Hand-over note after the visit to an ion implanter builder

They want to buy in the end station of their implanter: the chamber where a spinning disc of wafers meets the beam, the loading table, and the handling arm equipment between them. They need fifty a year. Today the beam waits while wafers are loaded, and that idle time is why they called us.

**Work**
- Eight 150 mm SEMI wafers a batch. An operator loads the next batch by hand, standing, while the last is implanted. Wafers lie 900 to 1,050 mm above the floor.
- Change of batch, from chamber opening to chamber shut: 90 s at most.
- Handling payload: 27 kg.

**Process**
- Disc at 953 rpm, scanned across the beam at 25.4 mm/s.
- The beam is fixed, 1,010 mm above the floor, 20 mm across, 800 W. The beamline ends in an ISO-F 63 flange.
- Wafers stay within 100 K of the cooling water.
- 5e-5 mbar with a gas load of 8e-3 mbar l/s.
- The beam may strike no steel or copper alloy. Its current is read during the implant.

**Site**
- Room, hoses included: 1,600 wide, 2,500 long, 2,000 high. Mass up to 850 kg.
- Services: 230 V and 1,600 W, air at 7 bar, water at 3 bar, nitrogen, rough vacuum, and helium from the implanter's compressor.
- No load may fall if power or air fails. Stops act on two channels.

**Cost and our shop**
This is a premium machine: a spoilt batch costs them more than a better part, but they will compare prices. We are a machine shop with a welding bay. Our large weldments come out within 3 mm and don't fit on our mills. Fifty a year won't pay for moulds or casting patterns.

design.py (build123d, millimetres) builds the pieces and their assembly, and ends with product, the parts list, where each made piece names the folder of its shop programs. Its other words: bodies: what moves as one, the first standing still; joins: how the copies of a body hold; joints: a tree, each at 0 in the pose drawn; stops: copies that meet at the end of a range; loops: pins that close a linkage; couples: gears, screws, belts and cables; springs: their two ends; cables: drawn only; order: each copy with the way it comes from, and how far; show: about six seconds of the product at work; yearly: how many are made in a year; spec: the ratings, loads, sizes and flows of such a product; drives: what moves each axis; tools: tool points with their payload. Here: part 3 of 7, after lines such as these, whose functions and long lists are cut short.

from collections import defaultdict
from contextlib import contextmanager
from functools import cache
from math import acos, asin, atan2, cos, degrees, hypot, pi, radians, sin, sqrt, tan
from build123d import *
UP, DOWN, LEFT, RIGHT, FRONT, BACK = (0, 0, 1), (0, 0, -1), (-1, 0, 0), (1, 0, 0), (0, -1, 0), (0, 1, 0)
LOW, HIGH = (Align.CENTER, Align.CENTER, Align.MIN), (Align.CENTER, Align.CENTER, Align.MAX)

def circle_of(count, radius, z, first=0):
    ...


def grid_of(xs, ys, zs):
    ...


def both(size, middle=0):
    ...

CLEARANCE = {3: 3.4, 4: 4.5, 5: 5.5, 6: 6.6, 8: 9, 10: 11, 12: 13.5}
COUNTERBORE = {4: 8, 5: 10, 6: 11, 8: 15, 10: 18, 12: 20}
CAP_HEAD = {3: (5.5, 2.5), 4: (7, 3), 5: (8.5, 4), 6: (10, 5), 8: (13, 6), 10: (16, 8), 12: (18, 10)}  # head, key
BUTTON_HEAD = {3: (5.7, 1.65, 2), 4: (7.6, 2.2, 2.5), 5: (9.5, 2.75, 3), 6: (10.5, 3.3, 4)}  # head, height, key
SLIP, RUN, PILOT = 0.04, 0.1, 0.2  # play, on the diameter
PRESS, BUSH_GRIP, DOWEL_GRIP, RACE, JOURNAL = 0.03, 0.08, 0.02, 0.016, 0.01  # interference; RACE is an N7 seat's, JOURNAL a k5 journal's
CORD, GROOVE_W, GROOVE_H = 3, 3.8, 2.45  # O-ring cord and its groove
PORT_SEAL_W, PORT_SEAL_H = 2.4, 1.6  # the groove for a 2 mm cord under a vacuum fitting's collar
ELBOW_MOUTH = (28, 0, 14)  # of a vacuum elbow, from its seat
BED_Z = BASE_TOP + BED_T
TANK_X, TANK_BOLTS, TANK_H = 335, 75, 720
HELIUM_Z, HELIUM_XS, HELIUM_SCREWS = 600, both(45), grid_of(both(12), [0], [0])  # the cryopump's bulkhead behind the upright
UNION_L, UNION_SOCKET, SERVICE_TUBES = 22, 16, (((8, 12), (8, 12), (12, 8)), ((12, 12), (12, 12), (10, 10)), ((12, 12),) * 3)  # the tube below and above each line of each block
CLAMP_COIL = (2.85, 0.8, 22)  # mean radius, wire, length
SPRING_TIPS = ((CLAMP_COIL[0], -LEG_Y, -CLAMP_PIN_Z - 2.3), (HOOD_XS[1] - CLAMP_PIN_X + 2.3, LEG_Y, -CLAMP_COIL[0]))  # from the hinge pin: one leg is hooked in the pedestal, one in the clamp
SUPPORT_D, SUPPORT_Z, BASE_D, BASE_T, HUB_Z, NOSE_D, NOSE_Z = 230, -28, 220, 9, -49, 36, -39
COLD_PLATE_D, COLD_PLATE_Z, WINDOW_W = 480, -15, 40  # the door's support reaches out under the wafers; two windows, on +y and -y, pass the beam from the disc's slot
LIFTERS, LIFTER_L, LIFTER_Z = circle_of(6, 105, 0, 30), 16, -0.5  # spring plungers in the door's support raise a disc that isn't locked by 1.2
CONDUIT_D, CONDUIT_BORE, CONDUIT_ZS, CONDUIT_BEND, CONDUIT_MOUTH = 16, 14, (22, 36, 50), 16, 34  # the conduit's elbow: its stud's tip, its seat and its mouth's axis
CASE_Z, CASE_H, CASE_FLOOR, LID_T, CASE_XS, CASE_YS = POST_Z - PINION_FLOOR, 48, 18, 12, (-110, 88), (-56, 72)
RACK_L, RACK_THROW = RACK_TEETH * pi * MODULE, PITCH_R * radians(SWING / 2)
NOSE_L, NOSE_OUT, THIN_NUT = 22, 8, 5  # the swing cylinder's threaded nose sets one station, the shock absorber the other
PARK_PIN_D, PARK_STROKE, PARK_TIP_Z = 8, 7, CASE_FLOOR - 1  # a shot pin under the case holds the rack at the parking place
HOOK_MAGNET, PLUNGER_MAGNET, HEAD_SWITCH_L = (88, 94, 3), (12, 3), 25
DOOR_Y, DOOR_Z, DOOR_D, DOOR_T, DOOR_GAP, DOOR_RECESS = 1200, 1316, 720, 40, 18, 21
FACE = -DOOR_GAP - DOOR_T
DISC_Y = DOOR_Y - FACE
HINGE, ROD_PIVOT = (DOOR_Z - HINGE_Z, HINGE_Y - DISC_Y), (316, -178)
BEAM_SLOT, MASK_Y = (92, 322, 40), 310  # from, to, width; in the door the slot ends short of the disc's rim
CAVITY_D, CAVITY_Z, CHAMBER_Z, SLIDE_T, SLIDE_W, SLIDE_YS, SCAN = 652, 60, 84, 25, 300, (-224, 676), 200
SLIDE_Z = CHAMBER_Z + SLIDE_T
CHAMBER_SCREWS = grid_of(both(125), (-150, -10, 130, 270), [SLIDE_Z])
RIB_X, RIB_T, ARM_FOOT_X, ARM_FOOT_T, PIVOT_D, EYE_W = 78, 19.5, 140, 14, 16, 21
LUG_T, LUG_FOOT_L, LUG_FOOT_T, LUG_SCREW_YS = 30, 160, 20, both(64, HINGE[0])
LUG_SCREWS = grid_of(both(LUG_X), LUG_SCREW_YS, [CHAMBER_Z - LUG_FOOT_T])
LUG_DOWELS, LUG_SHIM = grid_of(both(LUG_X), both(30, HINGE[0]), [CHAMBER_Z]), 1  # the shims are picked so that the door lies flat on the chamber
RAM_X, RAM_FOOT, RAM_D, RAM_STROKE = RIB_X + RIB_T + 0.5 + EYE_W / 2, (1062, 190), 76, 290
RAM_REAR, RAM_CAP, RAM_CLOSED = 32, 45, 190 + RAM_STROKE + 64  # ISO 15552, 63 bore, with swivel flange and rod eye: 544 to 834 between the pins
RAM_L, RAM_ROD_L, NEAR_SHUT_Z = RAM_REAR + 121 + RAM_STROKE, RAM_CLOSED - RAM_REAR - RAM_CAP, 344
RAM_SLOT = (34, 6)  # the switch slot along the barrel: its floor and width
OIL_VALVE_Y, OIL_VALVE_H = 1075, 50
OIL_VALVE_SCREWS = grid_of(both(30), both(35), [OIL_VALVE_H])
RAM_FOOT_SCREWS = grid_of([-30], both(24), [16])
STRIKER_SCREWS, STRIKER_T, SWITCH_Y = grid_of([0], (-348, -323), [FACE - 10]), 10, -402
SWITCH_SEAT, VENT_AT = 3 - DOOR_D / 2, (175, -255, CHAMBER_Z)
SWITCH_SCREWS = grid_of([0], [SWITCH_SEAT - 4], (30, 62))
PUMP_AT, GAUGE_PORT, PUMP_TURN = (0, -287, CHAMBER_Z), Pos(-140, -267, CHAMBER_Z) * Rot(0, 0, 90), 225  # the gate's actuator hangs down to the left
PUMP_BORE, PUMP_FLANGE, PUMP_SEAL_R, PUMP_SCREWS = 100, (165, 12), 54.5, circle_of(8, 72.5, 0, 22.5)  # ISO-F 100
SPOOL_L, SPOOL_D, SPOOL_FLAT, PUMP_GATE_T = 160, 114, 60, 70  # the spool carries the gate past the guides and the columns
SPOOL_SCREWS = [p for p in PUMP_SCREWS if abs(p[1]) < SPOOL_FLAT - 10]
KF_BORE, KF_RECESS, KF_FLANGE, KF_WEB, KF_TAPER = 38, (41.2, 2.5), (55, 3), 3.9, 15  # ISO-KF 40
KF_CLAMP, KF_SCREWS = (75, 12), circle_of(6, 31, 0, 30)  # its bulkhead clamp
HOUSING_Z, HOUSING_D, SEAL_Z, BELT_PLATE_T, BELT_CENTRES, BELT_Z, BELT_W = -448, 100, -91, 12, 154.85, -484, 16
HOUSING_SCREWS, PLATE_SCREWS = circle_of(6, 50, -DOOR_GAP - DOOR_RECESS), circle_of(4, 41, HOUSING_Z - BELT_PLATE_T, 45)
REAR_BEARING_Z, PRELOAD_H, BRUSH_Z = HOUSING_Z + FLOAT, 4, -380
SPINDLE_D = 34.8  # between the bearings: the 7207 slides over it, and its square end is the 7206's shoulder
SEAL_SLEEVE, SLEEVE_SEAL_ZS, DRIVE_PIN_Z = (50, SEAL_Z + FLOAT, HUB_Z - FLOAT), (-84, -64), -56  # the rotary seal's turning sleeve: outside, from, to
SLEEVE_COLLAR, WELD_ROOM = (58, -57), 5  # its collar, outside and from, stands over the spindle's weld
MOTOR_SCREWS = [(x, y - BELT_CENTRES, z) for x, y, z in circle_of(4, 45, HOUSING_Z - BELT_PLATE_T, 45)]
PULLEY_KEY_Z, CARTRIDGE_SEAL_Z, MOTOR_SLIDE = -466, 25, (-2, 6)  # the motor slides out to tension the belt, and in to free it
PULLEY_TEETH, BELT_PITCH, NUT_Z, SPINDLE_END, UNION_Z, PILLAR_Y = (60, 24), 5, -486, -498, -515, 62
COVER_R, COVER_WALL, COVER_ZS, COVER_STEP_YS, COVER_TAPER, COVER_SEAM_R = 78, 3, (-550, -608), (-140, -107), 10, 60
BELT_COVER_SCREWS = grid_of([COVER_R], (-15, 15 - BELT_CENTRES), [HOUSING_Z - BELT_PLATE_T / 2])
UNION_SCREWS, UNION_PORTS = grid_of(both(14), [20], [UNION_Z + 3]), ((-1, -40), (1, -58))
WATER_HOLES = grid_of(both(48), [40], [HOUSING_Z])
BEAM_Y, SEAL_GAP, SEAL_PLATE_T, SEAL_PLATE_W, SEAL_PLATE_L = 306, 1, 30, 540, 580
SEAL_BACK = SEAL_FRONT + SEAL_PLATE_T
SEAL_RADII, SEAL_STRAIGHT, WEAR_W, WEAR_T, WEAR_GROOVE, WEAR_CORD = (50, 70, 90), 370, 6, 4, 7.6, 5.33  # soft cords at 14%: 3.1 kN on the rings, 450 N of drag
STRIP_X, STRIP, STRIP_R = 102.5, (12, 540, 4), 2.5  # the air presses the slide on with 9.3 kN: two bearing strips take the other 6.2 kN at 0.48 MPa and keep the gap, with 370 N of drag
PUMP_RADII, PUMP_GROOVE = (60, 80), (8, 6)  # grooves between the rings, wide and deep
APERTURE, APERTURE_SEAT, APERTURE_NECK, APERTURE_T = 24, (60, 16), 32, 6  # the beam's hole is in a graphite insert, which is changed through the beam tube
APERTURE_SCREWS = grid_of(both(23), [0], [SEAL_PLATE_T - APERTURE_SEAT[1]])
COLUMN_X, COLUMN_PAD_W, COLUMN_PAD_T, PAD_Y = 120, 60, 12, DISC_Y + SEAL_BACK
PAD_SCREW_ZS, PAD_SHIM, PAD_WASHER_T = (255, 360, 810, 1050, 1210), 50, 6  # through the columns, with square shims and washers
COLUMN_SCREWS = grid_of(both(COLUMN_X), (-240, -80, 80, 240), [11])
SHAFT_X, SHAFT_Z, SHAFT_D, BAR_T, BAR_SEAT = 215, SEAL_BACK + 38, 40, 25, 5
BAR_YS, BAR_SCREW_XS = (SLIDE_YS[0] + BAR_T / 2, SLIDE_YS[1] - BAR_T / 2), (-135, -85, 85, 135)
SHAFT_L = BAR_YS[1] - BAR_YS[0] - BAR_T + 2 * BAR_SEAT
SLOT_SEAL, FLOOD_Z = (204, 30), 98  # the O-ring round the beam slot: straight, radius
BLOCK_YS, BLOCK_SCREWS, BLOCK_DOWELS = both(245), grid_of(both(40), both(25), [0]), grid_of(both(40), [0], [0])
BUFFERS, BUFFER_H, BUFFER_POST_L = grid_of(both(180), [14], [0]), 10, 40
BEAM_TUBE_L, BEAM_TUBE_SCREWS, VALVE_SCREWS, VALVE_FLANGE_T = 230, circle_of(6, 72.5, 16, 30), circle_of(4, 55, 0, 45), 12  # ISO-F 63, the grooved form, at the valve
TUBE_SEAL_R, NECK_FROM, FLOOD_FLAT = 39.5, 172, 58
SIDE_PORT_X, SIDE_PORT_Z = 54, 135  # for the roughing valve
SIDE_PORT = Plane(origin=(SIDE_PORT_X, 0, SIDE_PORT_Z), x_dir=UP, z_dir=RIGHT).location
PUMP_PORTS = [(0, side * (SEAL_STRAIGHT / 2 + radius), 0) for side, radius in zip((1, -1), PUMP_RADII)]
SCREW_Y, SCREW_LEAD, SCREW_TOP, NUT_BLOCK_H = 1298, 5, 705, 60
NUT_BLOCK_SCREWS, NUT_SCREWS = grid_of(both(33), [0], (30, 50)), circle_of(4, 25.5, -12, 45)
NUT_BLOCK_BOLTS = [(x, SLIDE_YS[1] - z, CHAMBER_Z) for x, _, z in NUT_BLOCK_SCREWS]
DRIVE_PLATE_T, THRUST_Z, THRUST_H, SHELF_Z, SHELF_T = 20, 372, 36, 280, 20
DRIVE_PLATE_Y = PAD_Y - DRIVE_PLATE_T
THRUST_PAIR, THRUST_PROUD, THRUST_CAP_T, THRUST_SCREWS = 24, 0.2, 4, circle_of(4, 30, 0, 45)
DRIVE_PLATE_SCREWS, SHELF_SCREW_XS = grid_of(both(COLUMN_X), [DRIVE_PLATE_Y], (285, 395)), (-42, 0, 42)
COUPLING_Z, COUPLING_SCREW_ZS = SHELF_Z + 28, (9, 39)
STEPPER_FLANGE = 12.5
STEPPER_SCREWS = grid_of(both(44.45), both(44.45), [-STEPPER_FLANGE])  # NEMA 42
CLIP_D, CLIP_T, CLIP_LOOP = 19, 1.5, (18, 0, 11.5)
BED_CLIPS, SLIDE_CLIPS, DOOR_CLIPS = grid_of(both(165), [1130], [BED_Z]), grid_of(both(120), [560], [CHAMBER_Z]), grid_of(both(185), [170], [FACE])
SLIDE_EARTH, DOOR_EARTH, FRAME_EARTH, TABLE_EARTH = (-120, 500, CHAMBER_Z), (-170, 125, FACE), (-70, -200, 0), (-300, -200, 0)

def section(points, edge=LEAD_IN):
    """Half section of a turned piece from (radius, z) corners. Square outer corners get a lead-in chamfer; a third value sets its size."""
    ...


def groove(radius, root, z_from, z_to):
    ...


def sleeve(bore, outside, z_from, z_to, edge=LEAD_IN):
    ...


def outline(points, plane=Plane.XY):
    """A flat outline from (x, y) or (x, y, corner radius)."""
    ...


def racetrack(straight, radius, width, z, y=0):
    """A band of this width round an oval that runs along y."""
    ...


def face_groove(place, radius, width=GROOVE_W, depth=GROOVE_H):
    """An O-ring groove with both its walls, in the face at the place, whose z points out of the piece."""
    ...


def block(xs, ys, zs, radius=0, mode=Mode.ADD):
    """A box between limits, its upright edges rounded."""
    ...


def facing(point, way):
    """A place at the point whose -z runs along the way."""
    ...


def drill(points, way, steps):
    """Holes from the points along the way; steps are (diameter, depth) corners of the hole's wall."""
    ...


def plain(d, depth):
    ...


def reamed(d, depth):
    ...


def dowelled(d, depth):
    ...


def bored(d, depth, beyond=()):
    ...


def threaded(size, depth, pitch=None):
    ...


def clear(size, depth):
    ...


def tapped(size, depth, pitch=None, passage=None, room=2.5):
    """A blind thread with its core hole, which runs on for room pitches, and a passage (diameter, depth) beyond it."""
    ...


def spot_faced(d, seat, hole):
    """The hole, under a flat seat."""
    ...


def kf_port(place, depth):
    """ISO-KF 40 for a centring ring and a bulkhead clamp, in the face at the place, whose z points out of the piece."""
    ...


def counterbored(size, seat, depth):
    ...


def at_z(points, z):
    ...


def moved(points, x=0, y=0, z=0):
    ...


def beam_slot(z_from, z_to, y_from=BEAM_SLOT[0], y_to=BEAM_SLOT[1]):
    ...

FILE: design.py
@cache
def make_spindle():
    """Hollow: the water goes up an inner tube and returns round it. The nut clamps the pulley and the rear bearing's inner ring on their shoulder."""
    nose, front, rear, seat = (NOSE_D - SLIP) / 2, (35 + JOURNAL) / 2, (30 + JOURNAL / 2) / 2, REAR_BEARING_Z + 16
    with BuildPart() as p:
        revolve(section([(7.25, NOSE_Z), (nose, NOSE_Z), (nose, HUB_Z), (20, HUB_Z, 0), (20, SEAL_Z), (front, SEAL_Z), (front, SEAL_Z - 18), (SPINDLE_D / 2, SEAL_Z - 19), (SPINDLE_D / 2, seat, 0),
                         (rear, seat), (rear, NUT_Z + 4), (11.3, NUT_Z + 4), (11.3, NUT_Z + 1), (12.5, NUT_Z + 1, 0), (12.5, SPINDLE_END, 1.2), (7.25, SPINDLE_END, 1)]), Axis.Z)  # M25 x 1.5 at its end
        drill([(0, 0, SPINDLE_END)], UP, threaded(16, 16, 1.5))
        drill([(20, 0, DRIVE_PIN_Z)], LEFT, dowelled(3, 6))  # takes the seal's sleeve round
        with BuildSketch(Plane.YZ.offset(11)):
            with Locations((0, PULLEY_KEY_Z)):
                SlotOverall(25, 8, rotation=90)
        extrude(amount=5, mode=Mode.SUBTRACT)
    return p.part


@cache
def make_water_tube():
    with BuildPart() as p:
        revolve(sleeve(6, 8, UNION_Z - 1, SUPPORT_Z, 0), Axis.Z)  # M8 x 0.75 into the union
    return p.part


def cover_outline(radius, z):
    with BuildSketch() as sketch:
        SlotCenterToCenter(BELT_CENTRES, 2 * radius, rotation=90)
    return Pos(0, -BELT_CENTRES / 2, z) * sketch.face()


@cache
def make_belt_plate():
    z = HOUSING_Z - BELT_PLATE_T
    with BuildPart() as p:
        extrude(cover_outline(COVER_R - COVER_WALL - 0.3, z), BELT_PLATE_T, dir=UP)
        drill([(0, 0, z)], UP, plain(48, BELT_PLATE_T))
        for spots, width, depth in (([(0, -BELT_CENTRES, z)], 60.1, BELT_PLATE_T), (MOTOR_SCREWS, CLEARANCE[6], BELT_PLATE_T), (MOTOR_SCREWS, COUNTERBORE[6], 6.5)):
            with BuildSketch(Plane.XY.offset(z)):  # slots for the motor's pilot, its screws and their heads
                with Locations(*[(x, y + sum(MOTOR_SLIDE) / 2) for x, y, _ in spots]):
                    SlotCenterToCenter(MOTOR_SLIDE[1] - MOTOR_SLIDE[0], width, rotation=90)
            extrude(amount=depth, mode=Mode.SUBTRACT)
        drill(PLATE_SCREWS, UP, counterbored(6, 6.5, BELT_PLATE_T))
        drill(WATER_HOLES, DOWN, plain(12, BELT_PLATE_T))
        drill([(0, PILLAR_Y, z)], UP, clear(5, BELT_PLATE_T))
        for side in (-1, 1):
            drill([(side * (x - COVER_WALL - 0.3), y, z) for x, y, z in BELT_COVER_SCREWS], (-side, 0, 0), tapped(4, 10))
    return p.part


@cache
def make_belt_cover():
    """Round-ended, with a deeper lower half over the rotary union."""
    seat, (shallow, deep), (step_top, step_low) = HOUSING_Z - BELT_PLATE_T - 4, COVER_ZS, COVER_STEP_YS

    def hull(wall):
        with BuildPart() as body:
            extrude(cover_outline(COVER_R - wall, HOUSING_Z + wall), HOUSING_Z + wall - seat, dir=DOWN)
            loft([cover_outline(COVER_R - wall, seat), cover_outline(COVER_R - COVER_TAPER - wall, deep + wall)], ruled=True)
            extrude(outline([(-300, shallow + wall), (step_top + wall / 2, shallow + wall, 6), (step_low + wall / 2, deep + wall), (step_low, deep - 9), (-300, deep - 9)], Plane.YZ), 100,
                  both=True, mode=Mode.SUBTRACT)
        return body.part

    with BuildPart() as p:
        add(hull(0))
        add(hull(COVER_WALL), mode=Mode.SUBTRACT)
        with BuildSketch(Plane.XY.offset(shallow)):  # the seam round the upper face's panel
            for radius, mode in ((COVER_SEAM_R + 0.75, Mode.ADD), (COVER_SEAM_R - 0.75, Mode.SUBTRACT)):
                foot = step_top - 8 + radius - COVER_SEAM_R
                with Locations((0, -BELT_CENTRES)):
                    add(Face(Wire([Edge.make_three_point_arc((radius, 0), (0, -radius), (-radius, 0)),
                                   *Wire.make_polygon([(-radius, 0), (-radius, foot + BELT_CENTRES), (radius, foot + BELT_CENTRES), (radius, 0)], close=False).edges()])), mode=mode)
        extrude(amount=0.8, dir=UP, mode=Mode.SUBTRACT)
        drill([(-x, y, z) for x, y, z in BELT_COVER_SCREWS], RIGHT, clear(4, 2 * COVER_R))
    return p.part


@cache
def make_pillar():
    with BuildPart() as p:
        length = HOUSING_Z - BELT_PLATE_T - UNION_Z - 3
        revolve(sleeve(0, 12, 0, length), Axis.Z)
        drill([(0, 0, 0)], UP, tapped(5, 13))
        drill([(0, 0, length)], DOWN, tapped(5, 13))
    return p.part


@cache
def make_union_stay():
    """Keeps the rotary union's body from turning."""
    with BuildPart() as p:
        extrude(outline([(-21, 15.5, 2), (21, 15.5, 2), (21, 26, 4), (7, PILLAR_Y + 7, 4), (-7, PILLAR_Y + 7, 4), (-21, 26, 4)]), 3)
        drill(at_z(UNION_SCREWS, 0), UP, clear(4, 3))
        drill([(0, PILLAR_Y, 0)], UP, clear(5, 3))
    return p.part


# ---------------------------------------------------------------- chamber and sliding seal
@cache
def make_chamber():
    with BuildPart() as p:
        revolve(section([(0, CAVITY_Z), (CAVITY_D / 2, CAVITY_Z), (CAVITY_D / 2, -DOOR_GAP, 1), (DOOR_D / 2, -DOOR_GAP, 1), (DOOR_D / 2, CHAMBER_Z, 4), (0, CHAMBER_Z)]), Axis.Z)
        beam_slot(CAVITY_Z, CHAMBER_Z)
        drill(at_z(CHAMBER_SCREWS, CHAMBER_Z), DOWN, tapped(8, 16))
        drill([VENT_AT], DOWN, tapped(10, 10, 1, (6, CHAMBER_Z - CAVITY_Z)))
        block(both(60), (-DOOR_D / 2 - 1, SWITCH_SEAT), (-DOOR_GAP + 15, CHAMBER_Z), mode=Mode.SUBTRACT)  # seat for the door switch
        drill([(x, SWITCH_SEAT, z) for x, _, z in SWITCH_SCREWS], BACK, tapped(6, 14))
        drill([PUMP_AT], DOWN, plain(PUMP_BORE, CHAMBER_Z - CAVITY_Z + 1))
        drill(moved(SPOOL_SCREWS, *PUMP_AT), DOWN, tapped(8, 16))
        kf_port(GAUGE_PORT, CHAMBER_Z - CAVITY_Z)
    return p.part


@cache
def make_pump_spool():
    """From the chamber to the pump's gate; its foot is cut flat for the slide plate"""
    bore, (rim, flange) = PUMP_BORE / 2, (PUMP_FLANGE[0] / 2, PUMP_FLANGE[1])
    with BuildPart() as p:
        revolve(section([(bore, 0), (rim, 0), *groove(rim, SPOOL_D / 2, flange, SPOOL_L - flange), (rim, SPOOL_L), (bore, SPOOL_L)]), Axis.Z)
        block(both(rim), (SPOOL_FLAT, rim), (0, flange), mode=Mode.SUBTRACT)
        face_groove(facing((0, 0, 0), UP), PUMP_SEAL_R)
        face_groove(Pos(0, 0, SPOOL_L), PUMP_SEAL_R)
        drill(SPOOL_SCREWS, UP, clear(8, flange))
        drill(at_z(PUMP_SCREWS, SPOOL_L), DOWN, clear(8, flange))
    return p.part


@cache
def make_switch_bracket():
    """An angle on top of the chamber; y = 0 is its seat."""
    with BuildPart() as p:
        t, r, z = 4, 4, SWITCH_SCREWS[0][2] - 22
        extrude(outline([(0, SWITCH_SCREWS[1][2] + 12), (0, z, r + t), (SWITCH_Y - SWITCH_SEAT - 22, z), (SWITCH_Y - SWITCH_SEAT - 22, z + t), (-t, z + t, r),
              (-t, SWITCH_SCREWS[1][2] + 12)], Plane.YZ), 30, both=True)
        drill([(x, 0, z) for x, _, z in SWITCH_SCREWS], FRONT, clear(6, t))
        drill([(0, SWITCH_Y - SWITCH_SEAT, z)], UP, plain(30.5, t))
    return p.part


@cache
def make_slide_plate():
    """Its back, polished and sealed with PTFE, rides on the two bearing strips and the three seals."""
    slot_mid = (BEAM_SLOT[0] + BEAM_SLOT[1]) / 2
    with BuildPart() as p:
        block(both(SLIDE_W / 2), SLIDE_YS, (CHAMBER_Z, SLIDE_Z), 6)
        beam_slot(CHAMBER_Z, SLIDE_Z)
        extrude(racetrack(SLOT_SEAL[0], SLOT_SEAL[1], GROOVE_W, CHAMBER_Z, slot_mid), GROOVE_H, dir=UP, mode=Mode.SUBTRACT)
        drill(CHAMBER_SCREWS, DOWN, counterbored(8, 9, SLIDE_T))
        drill(at_z(LUG_SCREWS, CHAMBER_Z), UP, tapped(10, 17.5))
        drill(LUG_DOWELS, UP, dowelled(8, 10))
        drill(NUT_BLOCK_BOLTS, UP, tapped(8, 17))
        drill(SLIDE_CLIPS, UP, tapped(6, 14))
        drill([SLIDE_EARTH], UP, tapped(5, 12))
        drill(grid_of(BAR_SCREW_XS, BAR_YS, [SLIDE_Z]), DOWN, tapped(8, 17))
    return p.part


@cache
def make_hinge_lug():
    """About its middle plane; the foot lies on a shim on the slide plate."""
    (y, z), sole, foot = HINGE, CHAMBER_Z - LUG_SHIM, CHAMBER_Z - LUG_FOOT_T
    first, last = both(LUG_FOOT_L / 2, y)
    with BuildPart() as p:
        extrude(outline([(first, sole), (first, foot), (y - 42, foot, 8.5), (y - 24, z - 25, 20), (y + 24, z - 25, 20), (y + 42, foot, 8.5), (last, foot), (last, sole)], Plane.YZ), LUG_T / 2, both=True)
        drill([(LUG_T / 2, y, z)], LEFT, threaded(12, LUG_T))
        drill(grid_of([0], LUG_SCREW_YS, [sole]), DOWN, clear(10, sole - foot))
        drill([(0, y, sole) for x, y, _ in LUG_DOWELS if x > 0], DOWN, reamed(8, 11))
    return p.part


@cache
def make_lug_shim():
    with BuildPart() as p:
        block(both(LUG_T / 2), both(LUG_FOOT_L / 2, HINGE[0]), (0, LUG_SHIM), 2)
        drill(grid_of([0], LUG_SCREW_YS, [0]), UP, clear(10, LUG_SHIM))
        drill([(0, y, 0) for x, y, _ in LUG_DOWELS if x > 0], UP, clear(8, LUG_SHIM))
    return p.part


@cache
def make_guide_bar():
    """Carries the ends of both guide shafts; z = 0 is the face toward them, y runs back from the slide plate."""
    reach = SHAFT_Z - SLIDE_Z
    with BuildPart() as p:
        half = [(SHAFT_X + 28, 0, 3), (SHAFT_X + 28, reach + 28, 26), (SHAFT_X - 28, reach + 28, 26), (SHAFT_X - 28, 28, 12)]
        extrude(outline([*half, *[(-x, *rest) for x, *rest in reversed(half)]], Plane.XY.offset(-BAR_T)), BAR_T)
        drill(grid_of(both(SHAFT_X), [reach], [0]), DOWN, bored(SHAFT_D + SLIP, BAR_SEAT, [(CLEARANCE[12], BAR_SEAT), (CLEARANCE[12], BAR_T)]))
        drill(grid_of(BAR_SCREW_XS, [28], [-BAR_T / 2]), FRONT, counterbored(8, 8, 28))
        drill(BUFFERS, DOWN, tapped(6, 13))
    return p.part


@cache
def make_guide_shaft():
    with BuildPart() as p:
        revolve(sleeve(0, SHAFT_D, 0, SHAFT_L, 0.4), Axis.Z)
        drill([(0, 0, 0)], UP, tapped(12, 25))
        drill([(0, 0, SHAFT_L)], DOWN, tapped(12, 25))
    return p.part


@cache
def make_bearing_block():
    """About its bore, which runs along y; the foot is toward -z."""
    foot = SEAL_BACK - SHAFT_Z
    with BuildPart() as p:
        extrude(outline([(-52, foot), (52, foot), (52, 38, 4), (-52, 38, 4)], Plane.XZ), 40, both=True)
        drill([(0, -40, 0)], BACK, bored(60.02, 80))
        drill([(0, 0, 38)], DOWN, threaded(6, 10))
        drill(at_z(BLOCK_SCREWS, 38), DOWN, counterbored(8, 22, 38 - foot))
        drill(at_z(BLOCK_DOWELS, foot), UP, reamed(8, 11))
    return p.part


@cache
def make_seal_plate():
    """About the beam; z = 0 is the face with the three rings and the two pumped grooves between them."""
    with BuildPart() as p:
        block(both(SEAL_PLATE_W / 2), both(SEAL_PLATE_L / 2), (0, SEAL_PLATE_T), 10)
        for radius in SEAL_RADII:
            extrude(racetrack(SEAL_STRAIGHT, radius, WEAR_W + 0.2, 0), WEAR_GROOVE, dir=UP, mode=Mode.SUBTRACT)
        for radius in PUMP_RADII:
            extrude(racetrack(SEAL_STRAIGHT, radius, PUMP_GROOVE[0], 0), PUMP_GROOVE[1], dir=UP, mode=Mode.SUBTRACT)
        for x in both(STRIP_X):
            block(both(STRIP[0] / 2 + 0.1, x), both(STRIP[1] / 2 + 0.4), (0, STRIP[2] - SEAL_GAP), STRIP_R, Mode.SUBTRACT)
        drill([(0, 0, SEAL_PLATE_T)], DOWN, plain(*APERTURE_SEAT))
        drill([(0, 0, 0)], UP, plain(APERTURE_NECK, SEAL_PLATE_T - APERTURE_SEAT[1]))
        drill(APERTURE_SCREWS, DOWN, tapped(4, 8))
        drill([q for x in both(SHAFT_X) for y in BLOCK_YS for q in moved(BLOCK_DOWELS, x, y, SEAL_PLATE_T)], DOWN, dowelled(8, 10))
        drill(at_z(COLUMN_SCREWS, 0), UP, counterbored(10, COLUMN_SCREWS[0][2], SEAL_PLATE_T))
        drill([q for x in both(SHAFT_X) for y in BLOCK_YS for q in moved(BLOCK_SCREWS, x, y, SEAL_PLATE_T)], DOWN, tapped(8, 19))
        drill(at_z(BEAM_TUBE_SCREWS, SEAL_PLATE_T), DOWN, tapped(6, 13))
        drill(at_z(PUMP_PORTS, SEAL_PLATE_T), DOWN, tapped(10, 10, 1, (6, SEAL_PLATE_T)))
    return p.part


def wear_ring(radius):
    with BuildPart() as p:
        extrude(racetrack(SEAL_STRAIGHT, radius, WEAR_W, 0), WEAR_T, dir=UP)
    return p.part


@cache
def make_inner_wear_ring():
    return wear_ring(SEAL_RADII[0])


@cache
def make_middle_wear_ring():
    return wear_ring(SEAL_RADII[1])


@cache
def make_outer_wear_ring():
    return wear_ring(SEAL_RADII[2])


@cache
def make_beam_tube():
    """It stands still while the chamber scans, so the roughing valve sits on it"""
    flange = BEAM_TUBE_L - VALVE_FLANGE_T
    with BuildPart() as p:
        revolve(section([(35, 0), (79, 0), (79, 16), (65, 16), *groove(65, 45, NECK_FROM, flange), (65, BEAM_TUBE_L), (35, BEAM_TUBE_L)]), Axis.Z)
        block(both(40), (FLOOD_FLAT, 70), both(20, FLOOD_Z), mode=Mode.SUBTRACT)
        block((SIDE_PORT_X, 70), both(40), (SIDE_PORT_Z - KF_CLAMP[0] / 2 - 1.5, NECK_FROM), mode=Mode.SUBTRACT)
        kf_port(SIDE_PORT, 30)
        face_groove(facing((0, 0, 0), UP), TUBE_SEAL_R)
        face_groove(Pos(0, 0, BEAM_TUBE_L), TUBE_SEAL_R)
        drill(at_z(BEAM_TUBE_SCREWS, 0), UP, clear(6, 16))
        drill(at_z(VALVE_SCREWS, BEAM_TUBE_L), DOWN, clear(8, VALVE_FLANGE_T))
        drill([(0, FLOOD_FLAT, FLOOD_Z)], FRONT, threaded(20, FLOOD_FLAT - 32, 1.5))  # for the electron source
    return p.part


# ---------------------------------------------------------------- scan drive; about the lead screw, z from each piece's underside
@cache
def make_nut_block():
    back = DISC_Y + CHAMBER_Z - SCREW_Y
    with BuildPart() as p:
        block(both(45), (-36, back), (0, NUT_BLOCK_H), 3)
        drill([(0, 0, 0)], UP, plain(40.5, NUT_BLOCK_H))  # wide, so that the nut finds the screw before it is tightened
        drill(at_z(NUT_SCREWS, 0), UP, tapped(6, 16))
        drill([(x, -36, z) for x, _, z in NUT_BLOCK_SCREWS], BACK, counterbored(8, 14, back + 36))
    return p.part


@cache
def make_drive_plate():
    """Across the columns; x and y are x and the height."""
    with BuildPart() as p:
        block(both(COLUMN_X + 35), (SHELF_Z - 20, THRUST_Z + THRUST_H + 10), (0, DRIVE_PLATE_T), 6)
        drill([(x, z, 0) for x, _, z in DRIVE_PLATE_SCREWS], UP, clear(10, DRIVE_PLATE_T))
        drill(grid_of(SHELF_SCREW_XS, (SHELF_Z + SHELF_T / 2, THRUST_Z + THRUST_H / 2), [0]), UP, clear(8, DRIVE_PLATE_T))
    return p.part


@cache
def make_thrust_block():
    back = DRIVE_PLATE_Y - SCREW_Y
    with BuildPart() as p:
        block(both(56), (-36, back), (0, THRUST_H), 3)
        seat = THRUST_PAIR - THRUST_PROUD  # the cap clamps the outer rings
        drill([(0, 0, 0)], UP, bored(40 - RACE, seat, [(34, seat), (34, THRUST_H)]))
        drill(THRUST_SCREWS, UP, tapped(6, 15))
        drill(grid_of(SHELF_SCREW_XS, [back], [THRUST_H / 2]), FRONT, tapped(8, 20))
    return p.part


@cache
def make_thrust_cap():
    with BuildPart() as p:
        block(both(30), both(30), (0, THRUST_CAP_T), 8)
        drill([(0, 0, 0)], UP, plain(34, THRUST_CAP_T))
        drill(THRUST_SCREWS, UP, clear(6, THRUST_CAP_T))
    return p.part


@cache
def make_motor_shelf():
    back = DRIVE_PLATE_Y - SCREW_Y
    with BuildPart() as p:
        block(both(56), (-56, back), (0, SHELF_T), 3)
        drill([(0, 0, 0)], UP, bored(55.55, SHELF_T))  # NEMA 42 pilot
        drill(at_z(STEPPER_SCREWS, 0), UP, threaded(8, SHELF_T))
        drill(grid_of(SHELF_SCREW_XS, [back], [SHELF_T / 2]), FRONT, tapped(8, 20))
    return p.part


@cache
def make_cylinder_foot():
    """An angle block; x = 0 is the face on which the cylinder's eye turns."""
    height = RAM_FOOT[1] - BED_Z
    with BuildPart() as p:
        extrude(outline([(0, 0), (0, height + 20), (-18, height + 20), (-18, 16), (-40, 16), (-40, 0)], Plane.XZ), 34, both=True)
        drill([(0, 0, height)], LEFT, threaded(12, 18))
        drill(RAM_FOOT_SCREWS, DOWN, clear(8, 16))
    return p.part


# ---------------------------------------------------------------- standard and bought parts
def lathed(points, edge=0):
    with BuildPart() as p:
        revolve(section(points, edge), Axis.Z)
    return p.part


def hexagon(across_flats, z_from, z_to, mode=Mode.ADD):
    extrude(Pos(0, 0, z_from) * Face(Wire.make_polygon(circle_of(6, across_flats / sqrt(3), 0))), z_to - z_from, dir=UP, mode=mode)

@cache
def standard(name):
    """A part from the shop's list, by its name there."""
    family, size = name.split()[:2]
    d, length = [*map(float, size.lstrip("M").split("x")), 0][:2]
    tip = min(0.12 * d, 0.6)
    shank = [(0, -length), (d / 2 - tip, -length), (d / 2, tip - length)]
    with BuildPart() as p:
        if family == "ISO4762":
            head, key = CAP_HEAD[d]
            add(lathed([*shank, (d / 2, 0), (head / 2, 0), (head / 2, d, 0.1 * d), (0, d)]))
            hexagon(key, 0.45 * d, d, Mode.SUBTRACT)
        elif family == "ISO7380":
            head, high, key = BUTTON_HEAD[d]
            add(lathed([*shank, (d / 2, 0), (head / 2, 0), (head / 2, 0.15 * high), (0.45 * head, 0.4 * high), (0.34 * head, 0.78 * high), (0.7 * key, high), (0, high)]))
            hexagon(key, 0.4 * high, high, Mode.SUBTRACT)
        elif family == "ISO10642":
            add(lathed([*shank, (d / 2, -0.62 * d), (1.12 * d, 0), (0, 0)]))
            hexagon(BUTTON_HEAD[d][2], -0.44 * d, 0, Mode.SUBTRACT)
        elif family in ("ISO4026", "ROD"):
            add(lathed([*shank, (d / 2, 0), (0, 0)]))
            if family == "ISO4026":
                hexagon(d / 2, -0.39 * length, 0, Mode.SUBTRACT)
        elif family == "ISO2338":
            add(lathed([(0, 0), (d / 2, 0), (d / 2, length), (0, length)], min(0.1 * d, 0.6)))
        elif family in ("ISO4032", "ISO4035", "ISO7040"):
            flats, high = {5: (8, 4.7), 8: (13, 6.8), 12: (18, 10.8)}[d]
            hexagon(flats, 0, d / 2 if family == "ISO4035" else high)
            if family == "ISO7040":
                add(lathed([(0, high), (0.47 * flats, high), (0.4 * flats, high + 0.3 * d), (0, high + 0.3 * d)]))
            drill([(0, 0, 0)], UP, plain(d, 2 * d))
        elif family == "STUD":
            add(lathed([(0, 0), (d / 2, 0), (d / 2, length - tip), (d / 2 - tip, length), (0, length)]))
        elif family == "ISO7089":
            add(ring(*{8: (8.4, 16, 1.6), 16: (17, 30, 3)}[d], 0))
        elif family == "DIN137":
            add(ring(5.3, 10, 0.5, 0))  # M5
        elif family == "CLINCH":
            add(lathed([(2.5, -0.9), (3.2, -0.9), (3.2, 0), (4.35, 0), (4.35, 2), (2.5, 2)]))  # M5
        elif family == "MAGNET":
            add(lathed([(0, 0), (d / 2, 0), (d / 2, length), (0, length)], 0.15))
        elif family == "ORING":
            Torus((d + length) / 2, length / 2)
    return p.part


@cache
def ring(bore, outside, length, edge=0.3):
    return lathed([(bore / 2, 0), (outside / 2, 0), (outside / 2, length), (bore / 2, length)], edge)


@cache
def bearing_ring(bore, outside, width, inner):
    split_d = bore + 0.32 * (outside - bore)
    return ring(bore, split_d, width, 0.5) if inner else ring(split_d + 0.6, outside, width, 0.5)


@cache
def laid_cord(width, length, radius, cord):
    """An O-ring laid round a rectangle or an oval that runs along y."""
    with BuildSketch() as way:
        RectangleRounded(width, length, radius) if width > 2 * radius else SlotOverall(length, width, rotation=90)
    with BuildPart() as p:
        sweep(Plane.XZ * Pos(width / 2, 0) * Face(Wire.make_circle(cord / 2)), way.wire())
    return p.part


@cache
def stretched_cord(radius, cord):
    with BuildPart() as p:
        Torus(radius, cord / 2)
    return p.part


def slide_cord(radius):
    """Stretched on the inner wall of its groove."""
    radius -= (WEAR_W - WEAR_CORD) / 2 + 0.4
    return laid_cord(2 * radius, SEAL_STRAIGHT + 2 * radius, radius, WEAR_CORD)


@cache
def parallel_key(width, height, length):
    """DIN 6885 A; it lies along z, with its underside on x = 0."""
    with BuildPart() as p:
        with BuildSketch(Plane.YZ):
            SlotOverall(length, width, rotation=90)
        extrude(amount=height)
    return p.part


@cache
def make_levelling_foot():
    return lathed([(0, 0), (35, 0), (35, 6), (14, 16), (9, 16), (9, 22), (6, 22), (6, 60), (0, 60)])


@cache
def shoulder_screw(length):
    """ISO 7379, 16 with M12; z = 0 is the shoulder."""
    with BuildPart() as p:
        add(lathed([(0, -18), (6, -18, 0.6), (6, 0), (PIVOT_D / 2 - 0.015, 0), (PIVOT_D / 2 - 0.015, length), (12, length), (12, length + 11, 1), (0, length + 11)]))
        hexagon(8, length + 4.5, length + 11.5, Mode.SUBTRACT)
    return p.part


@cache
def dry_bush(bore, outside, length):
    """Pressing it in closes its bore by the whole interference, which leaves 0.04 or more on an m6 pin."""
    return ring(bore + RUN, outside + SLIP, length, 0.2)


@cache
def make_disc_lifter():
    """M8, as the locked disc presses it in; z = 0 is the disc."""
    return lathed([(0, LIFTER_Z - LIFTER_L), (4, LIFTER_Z - LIFTER_L, 0.6), (4, LIFTER_Z), (1.75, LIFTER_Z), (1.75, 0), (0, 0)])


@cache
def square_plate(thickness, slotted=False):
    """A washer or a shim for M10."""
    with BuildPart() as p:
        block(both(PAD_SHIM / 2), both(PAD_SHIM / 2), (0, thickness), 3)
        drill([(0, 0, 0)], UP, clear(10, thickness))
        if slotted:
            block(both(CLEARANCE[10] / 2), (0, PAD_SHIM), (0, thickness), mode=Mode.SUBTRACT)
    return p.part


@cache
def make_bearing_strip():
    with BuildPart() as p:
        block(both(STRIP[0] / 2), both(STRIP[1] / 2), (0, STRIP[2]), STRIP_R)
    return p.part


@cache
def make_aperture():
    """In the seal plate's frame; its bore widens toward the disc."""
    seat, neck, rim = APERTURE_SCREWS[0][2], (APERTURE_NECK - PILOT) / 2, APERTURE_SEAT[0] / 2 - 0.5
    with BuildPart() as p:
        add(lathed([(APERTURE / 2 + 2, 0.5), (neck, 0.5), (neck, seat), (rim, seat), (rim, seat + APERTURE_T), (APERTURE / 2, seat + APERTURE_T), (APERTURE / 2, seat)], 0.5))
        drill(APERTURE_SCREWS, UP, clear(4, APERTURE_T))
    return p.part


def collar(d):
    """Corners of a vacuum fitting's collar, from its stud outward; its O-ring lies in the groove underneath."""
    return [(d / 2, PORT_SEAL_H), (d / 2 + PORT_SEAL_W, PORT_SEAL_H), (d / 2 + PORT_SEAL_W, 0), (d / 2 + 5, 0), (d / 2 + 5, 4)]


@cache
def elbow_fitting(thread, stud, size):
    """Push-in elbow; its stud points to -z and the tube leaves along +x."""
    with BuildPart() as p:
        add(lathed([(0, -stud), (thread / 2, -stud), (thread / 2, 0), (size / 2, 0), (size / 2, 1.5 * size, 1), (0, 1.5 * size)]))
        with Locations(Plane.YZ * Pos(0, size)):
            Cylinder(0.45 * size, 1.4 * size, align=LOW)
        drill([(0, 0, -stud)], UP, plain(thread / 2, stud + size))
        drill([(1.4 * size, 0, size)], LEFT, plain(thread / 2, 1.4 * size))
    return p.part


@cache
def vacuum_elbow(tube):
    """M10 x 1 toward -z; the tube is sealed in a compression nut, and leaves along +x."""
    mouth, _, axis = ELBOW_MOUTH
    with BuildPart() as p:
        add(lathed([(0, -8), (5, -8), *collar(10), (7, 4), (7, axis + 7, 1), (0, axis + 7)]))
        with Locations(Plane.YZ * Pos(0, axis)):
            Cylinder(6.3, mouth, align=LOW)
        add(facing(ELBOW_MOUTH, RIGHT) * ring(tube, tube + 7, 18, 1))
        drill([(0, 0, -8)], UP, plain(6, axis + 8))
        drill([ELBOW_MOUTH], LEFT, [*plain(tube, 14), (6, 14), (6, mouth)])
    return p.part


@cache
def make_vent_valve():
    """The same elbow with a seat in it, under its solenoid."""
    with BuildPart() as p:
        add(vacuum_elbow(8))
        add(lathed([(0, 20), (7, 20), (7, 24), (14, 24, 1), (14, 54, 2), (0, 54)]))
    return p.part


@cache
def tube_union(tube):
    """Straight push-in fitting for this tube; its M12 x 1.5 stud points to -z."""
    body = tube + 8
    with BuildPart() as p:
        add(lathed([(0, -8), (6, -8), (6, 0), (body / 2, 0), (body / 2, UNION_L, 1), (0, UNION_L)]))
        hexagon(body + 1, 0, 6)
        drill([(0, 0, UNION_L)], DOWN, [*plain(tube, UNION_SOCKET), (min(tube - 2, 8), UNION_SOCKET), (min(tube - 2, 8), UNION_L + 8)])
    return p.part


@cache
def make_clamp_spring():
    """Torsion spring about its pin, which runs along y."""
    radius, wire, length = CLAMP_COIL
    with BuildPart() as p:
        add(Rot(90, 0, 0) * Pos(0, 0, -length / 2) * ring(2 * radius - wire, 2 * radius + wire, length, 0))
        for (x, y, z), way in zip(SPRING_TIPS, (UP, LEFT)):
            add(Solid.make_cylinder(wire / 2 - 0.01, max(abs(x), abs(z)), Plane(origin=(x, y, z), z_dir=way)))
    return p.part


@cache
def make_park_cylinder():
    """Its M16 x 1.5 nose guides the pin; z = 0 is its shoulder."""
    guide, nose = (PARK_PIN_D + SLIP) / 2, CASE_FLOOR - 0.5
    with BuildPart() as p:
        add(lathed([(0, -42), (12, -42, 1), (12, 0), (8, 0), (8, nose, 0.6), (0, nose)]))
        hexagon(24, -8, 0)
        drill([(0, 0, nose)], DOWN, [*plain(2 * guide, nose + 8), (16, nose + 8), (16, nose + 18 + PARK_STROKE)])
    return p.part


@cache
def make_park_pin():
    """Drawn back, with its piston."""
    top = -8 - PARK_STROKE
    return lathed([(0, top - 10), (7.95, top - 10), (7.95, top), (PARK_PIN_D / 2, top), (PARK_PIN_D / 2, PARK_TIP_Z, 1), (0, PARK_TIP_Z)])


@cache
def make_swing_cylinder():
    """Round air cylinder with an M30 x 1.5 nose toward -z."""
    return lathed([(6.05, -NOSE_L), (15, -NOSE_L), (15, 0), (23, 0, 1), (23, 135, 2), (0, 135), (0, 110), (20, 110), (20, 20), (6.05, 20)])


@cache
def make_swing_rod():
    """z = 0 is the shoulder behind its M10 end."""
    middle = CASE_XS[1] + NOSE_OUT - RACK_L / 2
    front, back = middle + RACK_THROW + 20, middle - RACK_THROW + 110
    return lathed([(0, -15), (5, -15, 0.6), (5, 0), (6, 0), (6, front), (19.95, front), (19.95, back), (0, back)])


@cache
def make_shock_absorber():
    """z = 0 is the face that the rack meets."""
    with BuildPart() as p:
        add(lathed([(0, 0), (4, 0), (4, 4), (6, 4), (6, 58), (0, 58)]))
        hexagon(10, 58, 64)
    return p.part


@cache
def make_rod_switch():
    """Reed switch that clips on a tie rod."""
    with BuildPart() as p:
        block((-10, 11), both(7), both(6), 2)
        drill([(0, 0, -6)], UP, plain(8, 12))
    return p.part


@cache
def make_swing_switch(barrel=46):
    with BuildPart() as p:
        add(ring(barrel, barrel + 2, 10, 0))
        block((barrel / 2 + 0.2, barrel / 2 + 10), both(5), (-5, 15), 1)
    return p.part


@cache
def make_slot_switch():
    """It drops into the barrel's slot, and its own screw wedges it there."""
    with BuildPart() as p:
        block((0, 5), both(RAM_SLOT[1] / 2), both(15))
    return p.part


@cache
def make_head_switch():
    """M5 barrel; z = 0 is its sensing face."""
    with BuildPart() as p:
        add(lathed([(0, 0), (2.5, 0, 0.3), (2.5, HEAD_SWITCH_L - 2), (0, HEAD_SWITCH_L - 2)]))
        hexagon(4.5, HEAD_SWITCH_L - 2, HEAD_SWITCH_L)
    return p.part


@cache
def make_proximity_switch():
    """M30 barrel with a collar; z = 0 is the bracket's front."""
    with BuildPart() as p:
        add(lathed([(0, -84), (15, -84, 2), (15, 14), (5, 16), (0, 16)]))
        hexagon(36, -5, 0)
    return p.part


@cache
def make_limit_switch():
    """M12 x 1 barrel; z = 0 is its sensing face."""
    return lathed([(0, 0), (6, 0, 0.5), (6, 45), (4, 47), (4, 52), (0, 52)])


@cache
def make_cable_clip():
    """About its screw; the lines run along y, over +x."""
    with BuildPart() as p:
        with Locations(Pos(CLIP_LOOP) * Rot(90, 0, 0)):
            Cylinder(CLIP_D / 2 + CLIP_T, 15)
            Cylinder(CLIP_D / 2, 15, mode=Mode.SUBTRACT)
        block((-8, CLIP_LOOP[0]), both(7.5), (0, CLIP_T))
        drill([(0, 0, 0)], UP, clear(6, CLIP_T))
    return p.part


@cache
def make_blanking_plug():
    """M10 x 1 toward -z."""
    with BuildPart() as p:
        add(lathed([(0, -8), (5, -8), *collar(10), (6, 4), (6, 22, 1), (0, 22)]))
        hexagon(17, 4, 12)
    return p.part


@cache
def make_gap_sensor():
    """Its probe reaches through the door to 1 mm from the locked disc; the lifters hold an unlocked one at 2.2."""
    with BuildPart() as p:
        add(make_blanking_plug())
        Cylinder(2.9, -FACE - 1, align=HIGH)
    return p.part


@cache
def make_index_sensor():
    """Its probe ends 1 mm from the back of the support, and finds the two windows."""
    with BuildPart() as p:
        add(make_blanking_plug())
        Cylinder(2.9, COLD_PLATE_Z - FACE - 1, align=HIGH)
    return p.part


@cache
def make_earthing_brush():
    """M10 x 1 holder; a spring inside it presses the brush on the spindle."""
    with BuildPart() as p:
        add(lathed([(0, (SPINDLE_D - HOUSING_D) / 2), (2.9, (SPINDLE_D - HOUSING_D) / 2), (2.9, -8), (5, -8), (5, 0), (6, 0), (6, 26, 1), (0, 26)]))
        hexagon(14, 0, 6)
    return p.part


@cache
def make_conduit_elbow():
    """M20 x 1.5 with a swivel; the conduit leaves along +y, and the tubes and the lead pass through unbroken."""
    tip, seat, axis = CONDUIT_ZS
    with BuildLine(Plane.YZ) as way:
        FilletPolyline((0, tip), (0, axis), (CONDUIT_MOUTH, axis), radius=CONDUIT_BEND)
    with BuildPart() as p:
        sweep(Pos(0, 0, tip) * Face(Wire.make_circle(9)), way.wire())
        add(lathed([(0, tip), (10, tip), (10, seat), (0, seat)], 0.5))
        hexagon(24, seat, seat + 4)
        add(Pos(0, CONDUIT_MOUTH, axis) * Rot(90, 0, 0) * ring(CONDUIT_BORE, 24, 15, 1))
        sweep(Pos(0, 0, tip) * Face(Wire.make_circle(CONDUIT_BORE / 2)), way.wire(), mode=Mode.SUBTRACT)
    return p.part


@cache
def make_scan_buffer():
    """M6 toward -z."""
    return lathed([(0, -10), (3, -10), (3, 0), (12.5, 0), (12.5, BUFFER_H, 1), (0, BUFFER_H)])


@cache
def make_buffer_post():
    with BuildPart() as p:
        hexagon(13, 0, BUFFER_POST_L)
        Cylinder(3, 10, align=HIGH)
        drill([(0, 0, BUFFER_POST_L)], DOWN, plain(6, 12))
    return p.part


@cache
def make_barrel_nut():
    with BuildPart() as p:
        hexagon(36, 0, THIN_NUT)
        drill([(0, 0, 0)], UP, plain(30, THIN_NUT))
    return p.part


@cache
def insulator(length):
    """Ceramic stand-off: an M4 stud toward -z, a tapped hole in the other end."""
    with BuildPart() as p:
        add(lathed([(0, -6), (2, -6), (2, 0), (6, 0), (6, length), (0, length)]))
        drill([(0, 0, length)], DOWN, plain(4, 9))
    return p.part


@cache
def make_feedthrough():
    with BuildPart() as p:
        add(lathed([(0, -18), (0.8, -18), (0.8, -12), (5, -12), *collar(10), (4.8, 4), (4.8, 18), (0, 18)]))
        hexagon(14, 4, 8)
    return p.part


@cache
def make_spin_motor():
    """DC servo with tachometer; z = 0 is its flange and the shaft points to -z."""
    with BuildPart() as p:
        add(lathed([(7.05, -3), (29.98, -3), (29.98, 0), (55, 0, 1), (55, 255, 4), (38, 255), (38, 305, 4), (0, 305), (0, 290), (7.05, 290), (7.05, 225), (33, 225), (33, 30), (7.05, 30)]))
        drill(circle_of(4, 45, 0, 45), UP, plain(6, 15))
    return p.part


@cache
def make_spin_rotor():
    with BuildPart() as p:
        add(lathed([(0, -40), (7, -40), (7, 32), (32.5, 32), (32.5, 223), (7, 223), (7, 288), (0, 288)]))
        block((6, 8), both(7), (-40, -15), mode=Mode.SUBTRACT)  # flat
    return p.part


def pulley_radius(teeth):
    return teeth * BELT_PITCH / (2 * pi) - 0.42


@cache
def pulley(teeth, bore, hub, hub_l):
    """T5 pulley with flanges; z = 0 is its outer face."""
    radius, width = pulley_radius(teeth), BELT_W + 4
    with BuildPart() as p:
        add(lathed([(bore / 2, 0), (radius + 3, 0), (radius + 3, 1), (radius, 1), (radius, width - 1), (radius + 3, width - 1), (radius + 3, width), (hub / 2, width),
              (hub / 2, width + hub_l), (bore / 2, width + hub_l)]))
        with Locations((0, 0, 1)), PolarLocations(radius, teeth):
            Box(2.5, 2.4, width - 2, align=LOW, mode=Mode.SUBTRACT)
        if bore > 20:
            block((0, bore / 2 + 3.3), both(4), (0, width + hub_l), mode=Mode.SUBTRACT)
        else:
            drill([(radius + 1, 0, width / 2)], LEFT, plain(5, radius))
    return p.part


@cache
def make_belt():
    def band(grow):
        large, small = (pulley_radius(t) + grow for t in PULLEY_TEETH)
        lean = asin((large - small) / BELT_CENTRES)
        a, b = (large * cos(lean), -large * sin(lean)), (small * cos(lean), -BELT_CENTRES - small * sin(lean))
        with BuildSketch() as sketch:
            with BuildLine():
                Line(a, b)
                ThreePointArc(b, (0, -BELT_CENTRES - small), (-b[0], b[1]))
                Line((-b[0], b[1]), (-a[0], a[1]))
                ThreePointArc((-a[0], a[1]), (0, large), a)
            make_face()
        return sketch.face()

    with BuildPart() as p:
        extrude(band(1.2) - band(0.02), BELT_W, dir=UP)
    return p.part


@cache
def make_rotary_seal():
    """The case, with the magnet and its pole pieces."""
    bore, length, recess, floor = SEAL_SLEEVE[0] / 2 + 0.05, FACE + 3 - SEAL_Z, SLEEVE_COLLAR[0] / 2 + 0.5, SLEEVE_COLLAR[1] - 1 - SEAL_Z
    return lathed([(bore, 1), (29, 1), (29, 0), (39.98, 0), *groove(39.98, 40 - GROOVE_H, *both(GROOVE_W / 2, CARTRIDGE_SEAL_Z)), (39.98, length), (recess, length), (recess, floor), (bore, floor)], 0.5)


@cache
def make_seal_sleeve():
    """The cartridge's magnetic steel sleeve: it carries the fluid's stages, and turns with the spindle on two O-rings."""
    (outside, low, top), (collar, step) = SEAL_SLEEVE, SLEEVE_COLLAR
    grooves = [corner for z in reversed(SLEEVE_SEAL_ZS) for corner in groove(20.02, 20 + GROOVE_H, z + GROOVE_W / 2, z - GROOVE_W / 2)]
    with BuildPart() as p:
        add(lathed([(20.02, low), (outside / 2, low), (outside / 2, step), (collar / 2, step), (collar / 2, top), (20 + WELD_ROOM, top), (20 + WELD_ROOM, HUB_Z - WELD_ROOM),
                    (20.02, HUB_Z - WELD_ROOM), *grooves], 0.5))
        block((0, outside), both(1.55), (DRIVE_PIN_Z - 2, top), mode=Mode.SUBTRACT)
    return p.part


@cache
def make_union_rotor():
    """z = 0 is the spindle's end; M16 x 1.5."""
    with BuildPart() as p:
        add(lathed([(4, -60), (10, -60), (10, -12), (8, -12), (8, 12), (6, 12), (6, -8), (4, -8)]))
        hexagon(22, -12, 0)
        drill([(0, 0, 12)], DOWN, [(12, 0), (12, 20), (8, 20), (8, 72)])
    return p.part


@cache
def make_union_body():
    with BuildPart() as p:
        add(lathed([(10.05, 0), (29, 0, 1), (29, -22), (22, -29), (22, -72, 2), (0, -72), (0, -46), (10.05, -46)]))
        with Locations(*[facing((0, 0, z), (-side, 0, 0)) * Pos(0, 0, 15) for side, z in UNION_PORTS]):
            Cylinder(7, 17, align=LOW)
        drill(at_z(UNION_SCREWS, 0), DOWN, plain(4, 9))
    return p.part


@cache
def make_ram():
    """Door cylinder about its foot eye, which turns about x: oil under the piston, air over it."""
    floor, roof = RAM_REAR + RAM_CAP, RAM_L - RAM_CAP - 1
    with BuildPart() as p:
        add(lathed([(0, RAM_REAR), (RAM_D / 2, RAM_REAR, 3), (RAM_D / 2, floor), (35, floor), (35, roof), (RAM_D / 2, roof), (RAM_D / 2, RAM_L, 3), (10.05, RAM_L), (10.05, roof),
                    (31.5, roof), (31.5, floor), (0, floor)]))
        extrude(outline([(-18, -18, 17), (18, -18, 17), (18, RAM_REAR + 1), (-18, RAM_REAR + 1)], Plane.YZ), EYE_W / 2, both=True)
        block((RAM_SLOT[0] - 1, RAM_D / 2 - 0.5), both(RAM_SLOT[1] / 2 + 2.5), (floor, roof))
        block((RAM_SLOT[0], RAM_D / 2), both(RAM_SLOT[1] / 2), (floor, roof), mode=Mode.SUBTRACT)
        drill([(-EYE_W / 2, 0, 0)], RIGHT, plain(PIVOT_D + 0.03, EYE_W))
    return p.part


@cache
def make_ram_rod():
    """About its eye; rod and piston lie toward -z."""
    with BuildPart() as p:
        add(lathed([(0, -RAM_ROD_L), (31.45, -RAM_ROD_L), (31.45, 30 - RAM_ROD_L), (10, 30 - RAM_ROD_L), (10, -66), (8, -66), (8, -60), (0, -60)]))
        extrude(outline([(-18, 18, 17), (-18, -15, 10), (-10, -64), (10, -64), (18, -15, 10), (18, 18, 17)], Plane.YZ), EYE_W / 2, both=True)
        drill([(-EYE_W / 2, 0, 0)], RIGHT, plain(PIVOT_D + 0.03, EYE_W))
    return p.part


@cache
def make_oil_valve():
    """Stop valve, slow valve and flow regulators in one block; its ports face +y."""
    with BuildPart() as p:
        block(both(40), both(45), (0, OIL_VALVE_H), 4)
        with Locations(*grid_of(both(19), [0], [OIL_VALVE_H])):
            Cylinder(17, 55, align=LOW)
        drill(OIL_VALVE_SCREWS, DOWN, clear(6, OIL_VALVE_H))
    return p.part


@cache
def make_lead_screw():
    """25 x 5 with a machined end; z is the height above the floor."""
    top, journal = THRUST_Z + THRUST_PAIR - THRUST_PROUD, (17 + JOURNAL) / 2
    with BuildPart() as p:
        add(lathed([(0, THRUST_Z - 34), (7, THRUST_Z - 34), (7, THRUST_Z - 12), (8.5, THRUST_Z - 12), (8.5, THRUST_Z), (journal, THRUST_Z), (journal, top), (12, top), (12, top + 20), (12.5, top + 20),
                    (12.5, SCREW_TOP, 1), (0, SCREW_TOP)]))
        block((6, 8), both(7), (THRUST_Z - 34, THRUST_Z - 18), mode=Mode.SUBTRACT)  # flat
    return p.part


@cache
def make_lead_nut():
    with BuildPart() as p:
        add(lathed([(12.55, -12), (31, -12), (31, 0), (19.98, 0), (19.98, 42), (12.55, 42)], 0.5))
        drill(NUT_SCREWS, UP, clear(6, 12))
    return p.part


@cache
def make_stepper():
    """NEMA 42; z = 0 is its flange."""
    with BuildPart() as p:
        block(both(55), both(55), (-150, 0), 8)
        Cylinder(27.75, 2, align=LOW)
        drill([(0, 0, 2)], DOWN, [(19.1, 0), (19.1, 22), (56, 22), (56, 125), (19.1, 125), (19.1, 145)])
        drill(STEPPER_SCREWS, UP, plain(8.5, STEPPER_FLANGE))
        with Locations(*[(1.1 * x, 1.1 * y, z) for x, y, z in STEPPER_SCREWS]):
            Box(26, 26, 150, align=HIGH, mode=Mode.SUBTRACT)
    return p.part


@cache
def make_stepper_rotor():
    with BuildPart() as p:
        add(lathed([(0, -142), (9.5, -142), (9.5, -122), (27.7, -122), (27.7, -21), (9.5, -21), (9.5, 50), (0, 50)]))
        block((8.5, 10), both(9), (25, 50), mode=Mode.SUBTRACT)  # flat
    return p.part


@cache
def make_coupling():
    with BuildPart() as p:
        add(lathed([(9.5, 0), (20, 0, 1), *groove(20, 17, 18, 30), (20, 48, 1), (7, 48), (7, 22), (9.5, 22)]))
        drill(grid_of([20], [0], COUPLING_SCREW_ZS), LEFT, plain(8, 16))
    return p.part


@cache
def make_gate_valve():
    """DN 63 with its air actuator; z = 0 is the flange on the beam tube."""
    with BuildPart() as p:
        add(ring(70, 130, 90, 1))
        block(both(56), (-190, 60), (32, 62), 12)
        with Locations(facing((0, -190, 47), BACK)):
            Cylinder(28, 110, align=LOW)
        drill([(0, 0, 0)], UP, plain(70, 90))
        drill(VALVE_SCREWS, UP, plain(8, 14))
        drill(at_z(VALVE_SCREWS, 90), DOWN, plain(8, 14))
    return p.part


@cache
def make_electron_source():
    with BuildPart() as p:
        add(lathed([(0, -19), (10, -19), *collar(20), (13, 4), (13, 12), (19, 12), (19, 52, 2), (0, 52)]))
        hexagon(27, 4, 12)
    return p.part


def kf_flange(length):
    """ISO-KF 40 on its neck; z = 0 is its face."""
    (rim, edge), neck = (KF_FLANGE[0] / 2, KF_FLANGE[1]), 20.5
    add(lathed([(0, 0), (rim, 0), (rim, edge), (neck, edge + (rim - neck) * tan(radians(KF_TAPER))), (neck, length), (0, length)]))
    drill([(0, 0, 0)], UP, spot_faced(*KF_RECESS, plain(KF_BORE, length - 10)))


@cache
def make_centring_ring():
    """ISO-KF 40; z = 0 is the port's face."""
    bore, spigot, web = KF_BORE / 2 + 0.5, KF_RECESS[0] / 2 - 0.1, 21
    return lathed([(bore, -2), (spigot, -2), (spigot, 0), (web, 0), (web, KF_WEB), (spigot, KF_WEB), (spigot, KF_WEB + 2), (bore, KF_WEB + 2)])


@cache
def make_bulkhead_clamp():
    """One half, on the +y side; its cone draws the flange down on the centring ring."""
    (rim, top), cone = (KF_CLAMP[0] / 2, KF_CLAMP[1]), lambda r: (r, KF_WEB + KF_FLANGE[1] + (KF_FLANGE[0] / 2 - r) * tan(radians(KF_TAPER)))
    with BuildPart() as p:
        add(lathed([(27.7, 0), (rim, 0), (rim, top, 0.5), (22.5, top), cone(22.5), cone(27.7)]))
        split(bisect_by=Plane((0, 0.5, 0), z_dir=BACK))
        drill([p for p in KF_SCREWS if p[1] > 0], UP, plain(5.3, top))
    return p.part


@cache
def make_roughing_valve():
    """Angle valve with its air actuator; the ISO-KF 40 outlet along +x takes the implanter's roughing line."""
    with BuildPart() as p:
        kf_flange(100)
        add(lathed([(0, 100), (32, 100, 2), (32, 175, 2), (0, 175)]))
        add(Pos(0, 0, 75) * Rot(0, 90, 0) * lathed([(0, 0), (20.5, 0), (20.5, 60), (27.5, 62), (27.5, 65), (0, 65)]))
        drill([(0, 0, 0)], UP, plain(35, 95))
        drill([(65, 0, 75)], LEFT, plain(35, 65))
    return p.part


@cache
def make_vacuum_gauge():
    with BuildPart() as p:
        kf_flange(60)
        add(lathed([(0, 60), (30, 60, 2), (30, 140, 2), (0, 140)]))
    return p.part


@cache
def make_pump_gate():
    """DN 100 with its air actuator toward -y; z = 0 is the flange on the spool."""
    with BuildPart() as p:
        add(ring(PUMP_BORE, PUMP_FLANGE[0], PUMP_GATE_T, 1))
        block(both(78), (-200, 30), both(15, PUMP_GATE_T / 2), 12)
        with Locations(facing((0, -200, PUMP_GATE_T / 2), BACK)):
            Cylinder(28, 150, align=LOW)
        drill([(0, 0, 0)], UP, plain(PUMP_BORE, PUMP_GATE_T))
        drill(PUMP_SCREWS, UP, plain(8, 16))
        drill(at_z(PUMP_SCREWS, PUMP_GATE_T), DOWN, plain(8, 16))
    return p.part


@cache
def make_cryopump():
    """z = 0 is its ISO-F 100 flange, the grooved form; the cold head's motor and couplings lie toward +x."""
    rim, flange = PUMP_FLANGE[0] / 2, PUMP_FLANGE[1]
    with BuildPart() as p:
        add(lathed([(PUMP_BORE / 2, 0), (rim, 0), (rim, flange), (SPOOL_D / 2, flange), (SPOOL_D / 2, 150, 6), (30, 150), (30, 230), (0, 230), (0, 140), (PUMP_BORE / 2, 140)], 0.5))
        block((-45, 45), both(45), (230, 320), 10)
        with Locations(facing((45, 0, 275), LEFT)):
            Cylinder(42, 85, align=LOW)
        face_groove(facing((0, 0, 0), UP), PUMP_SEAL_R)
        drill(PUMP_SCREWS, UP, clear(8, flange))
    return p.part


@cache
def make_helium_bulkhead():
    """z = 0 lies on the upright; a coupling stands through each end, and the cold head's socket between them."""
    with BuildPart() as p:
        block(both(62), both(15), (0, 40), 4)
        for x, d in ((HELIUM_XS[0], 24), (0, 14), (HELIUM_XS[1], 24)):
            add(Pos(x, 45, 26) * Rot(90, 0, 0) * lathed([(0, 0), (d / 2, 0), (d / 2, 90), (0, 90)], 1))
        drill(at_z(HELIUM_SCREWS, 40), DOWN, counterbored(5, 26, 40))
    return p.part


@cache
def make_oil_tank():
    with BuildPart() as p:
        add(lathed([(0, 10), (60, 10), (60, 50), (55, 50), (55, TANK_H - 45), (60, TANK_H - 45), (60, TANK_H, 2), (0, TANK_H), (0, TANK_H - 25), (50, TANK_H - 25), (50, 30), (0, 30)]))
        block(both(TANK_BOLTS + 12), both(19), (0, 10), 6)
        drill(grid_of(both(TANK_BOLTS), [0], [0]), UP, clear(8, 10))
    return p.part
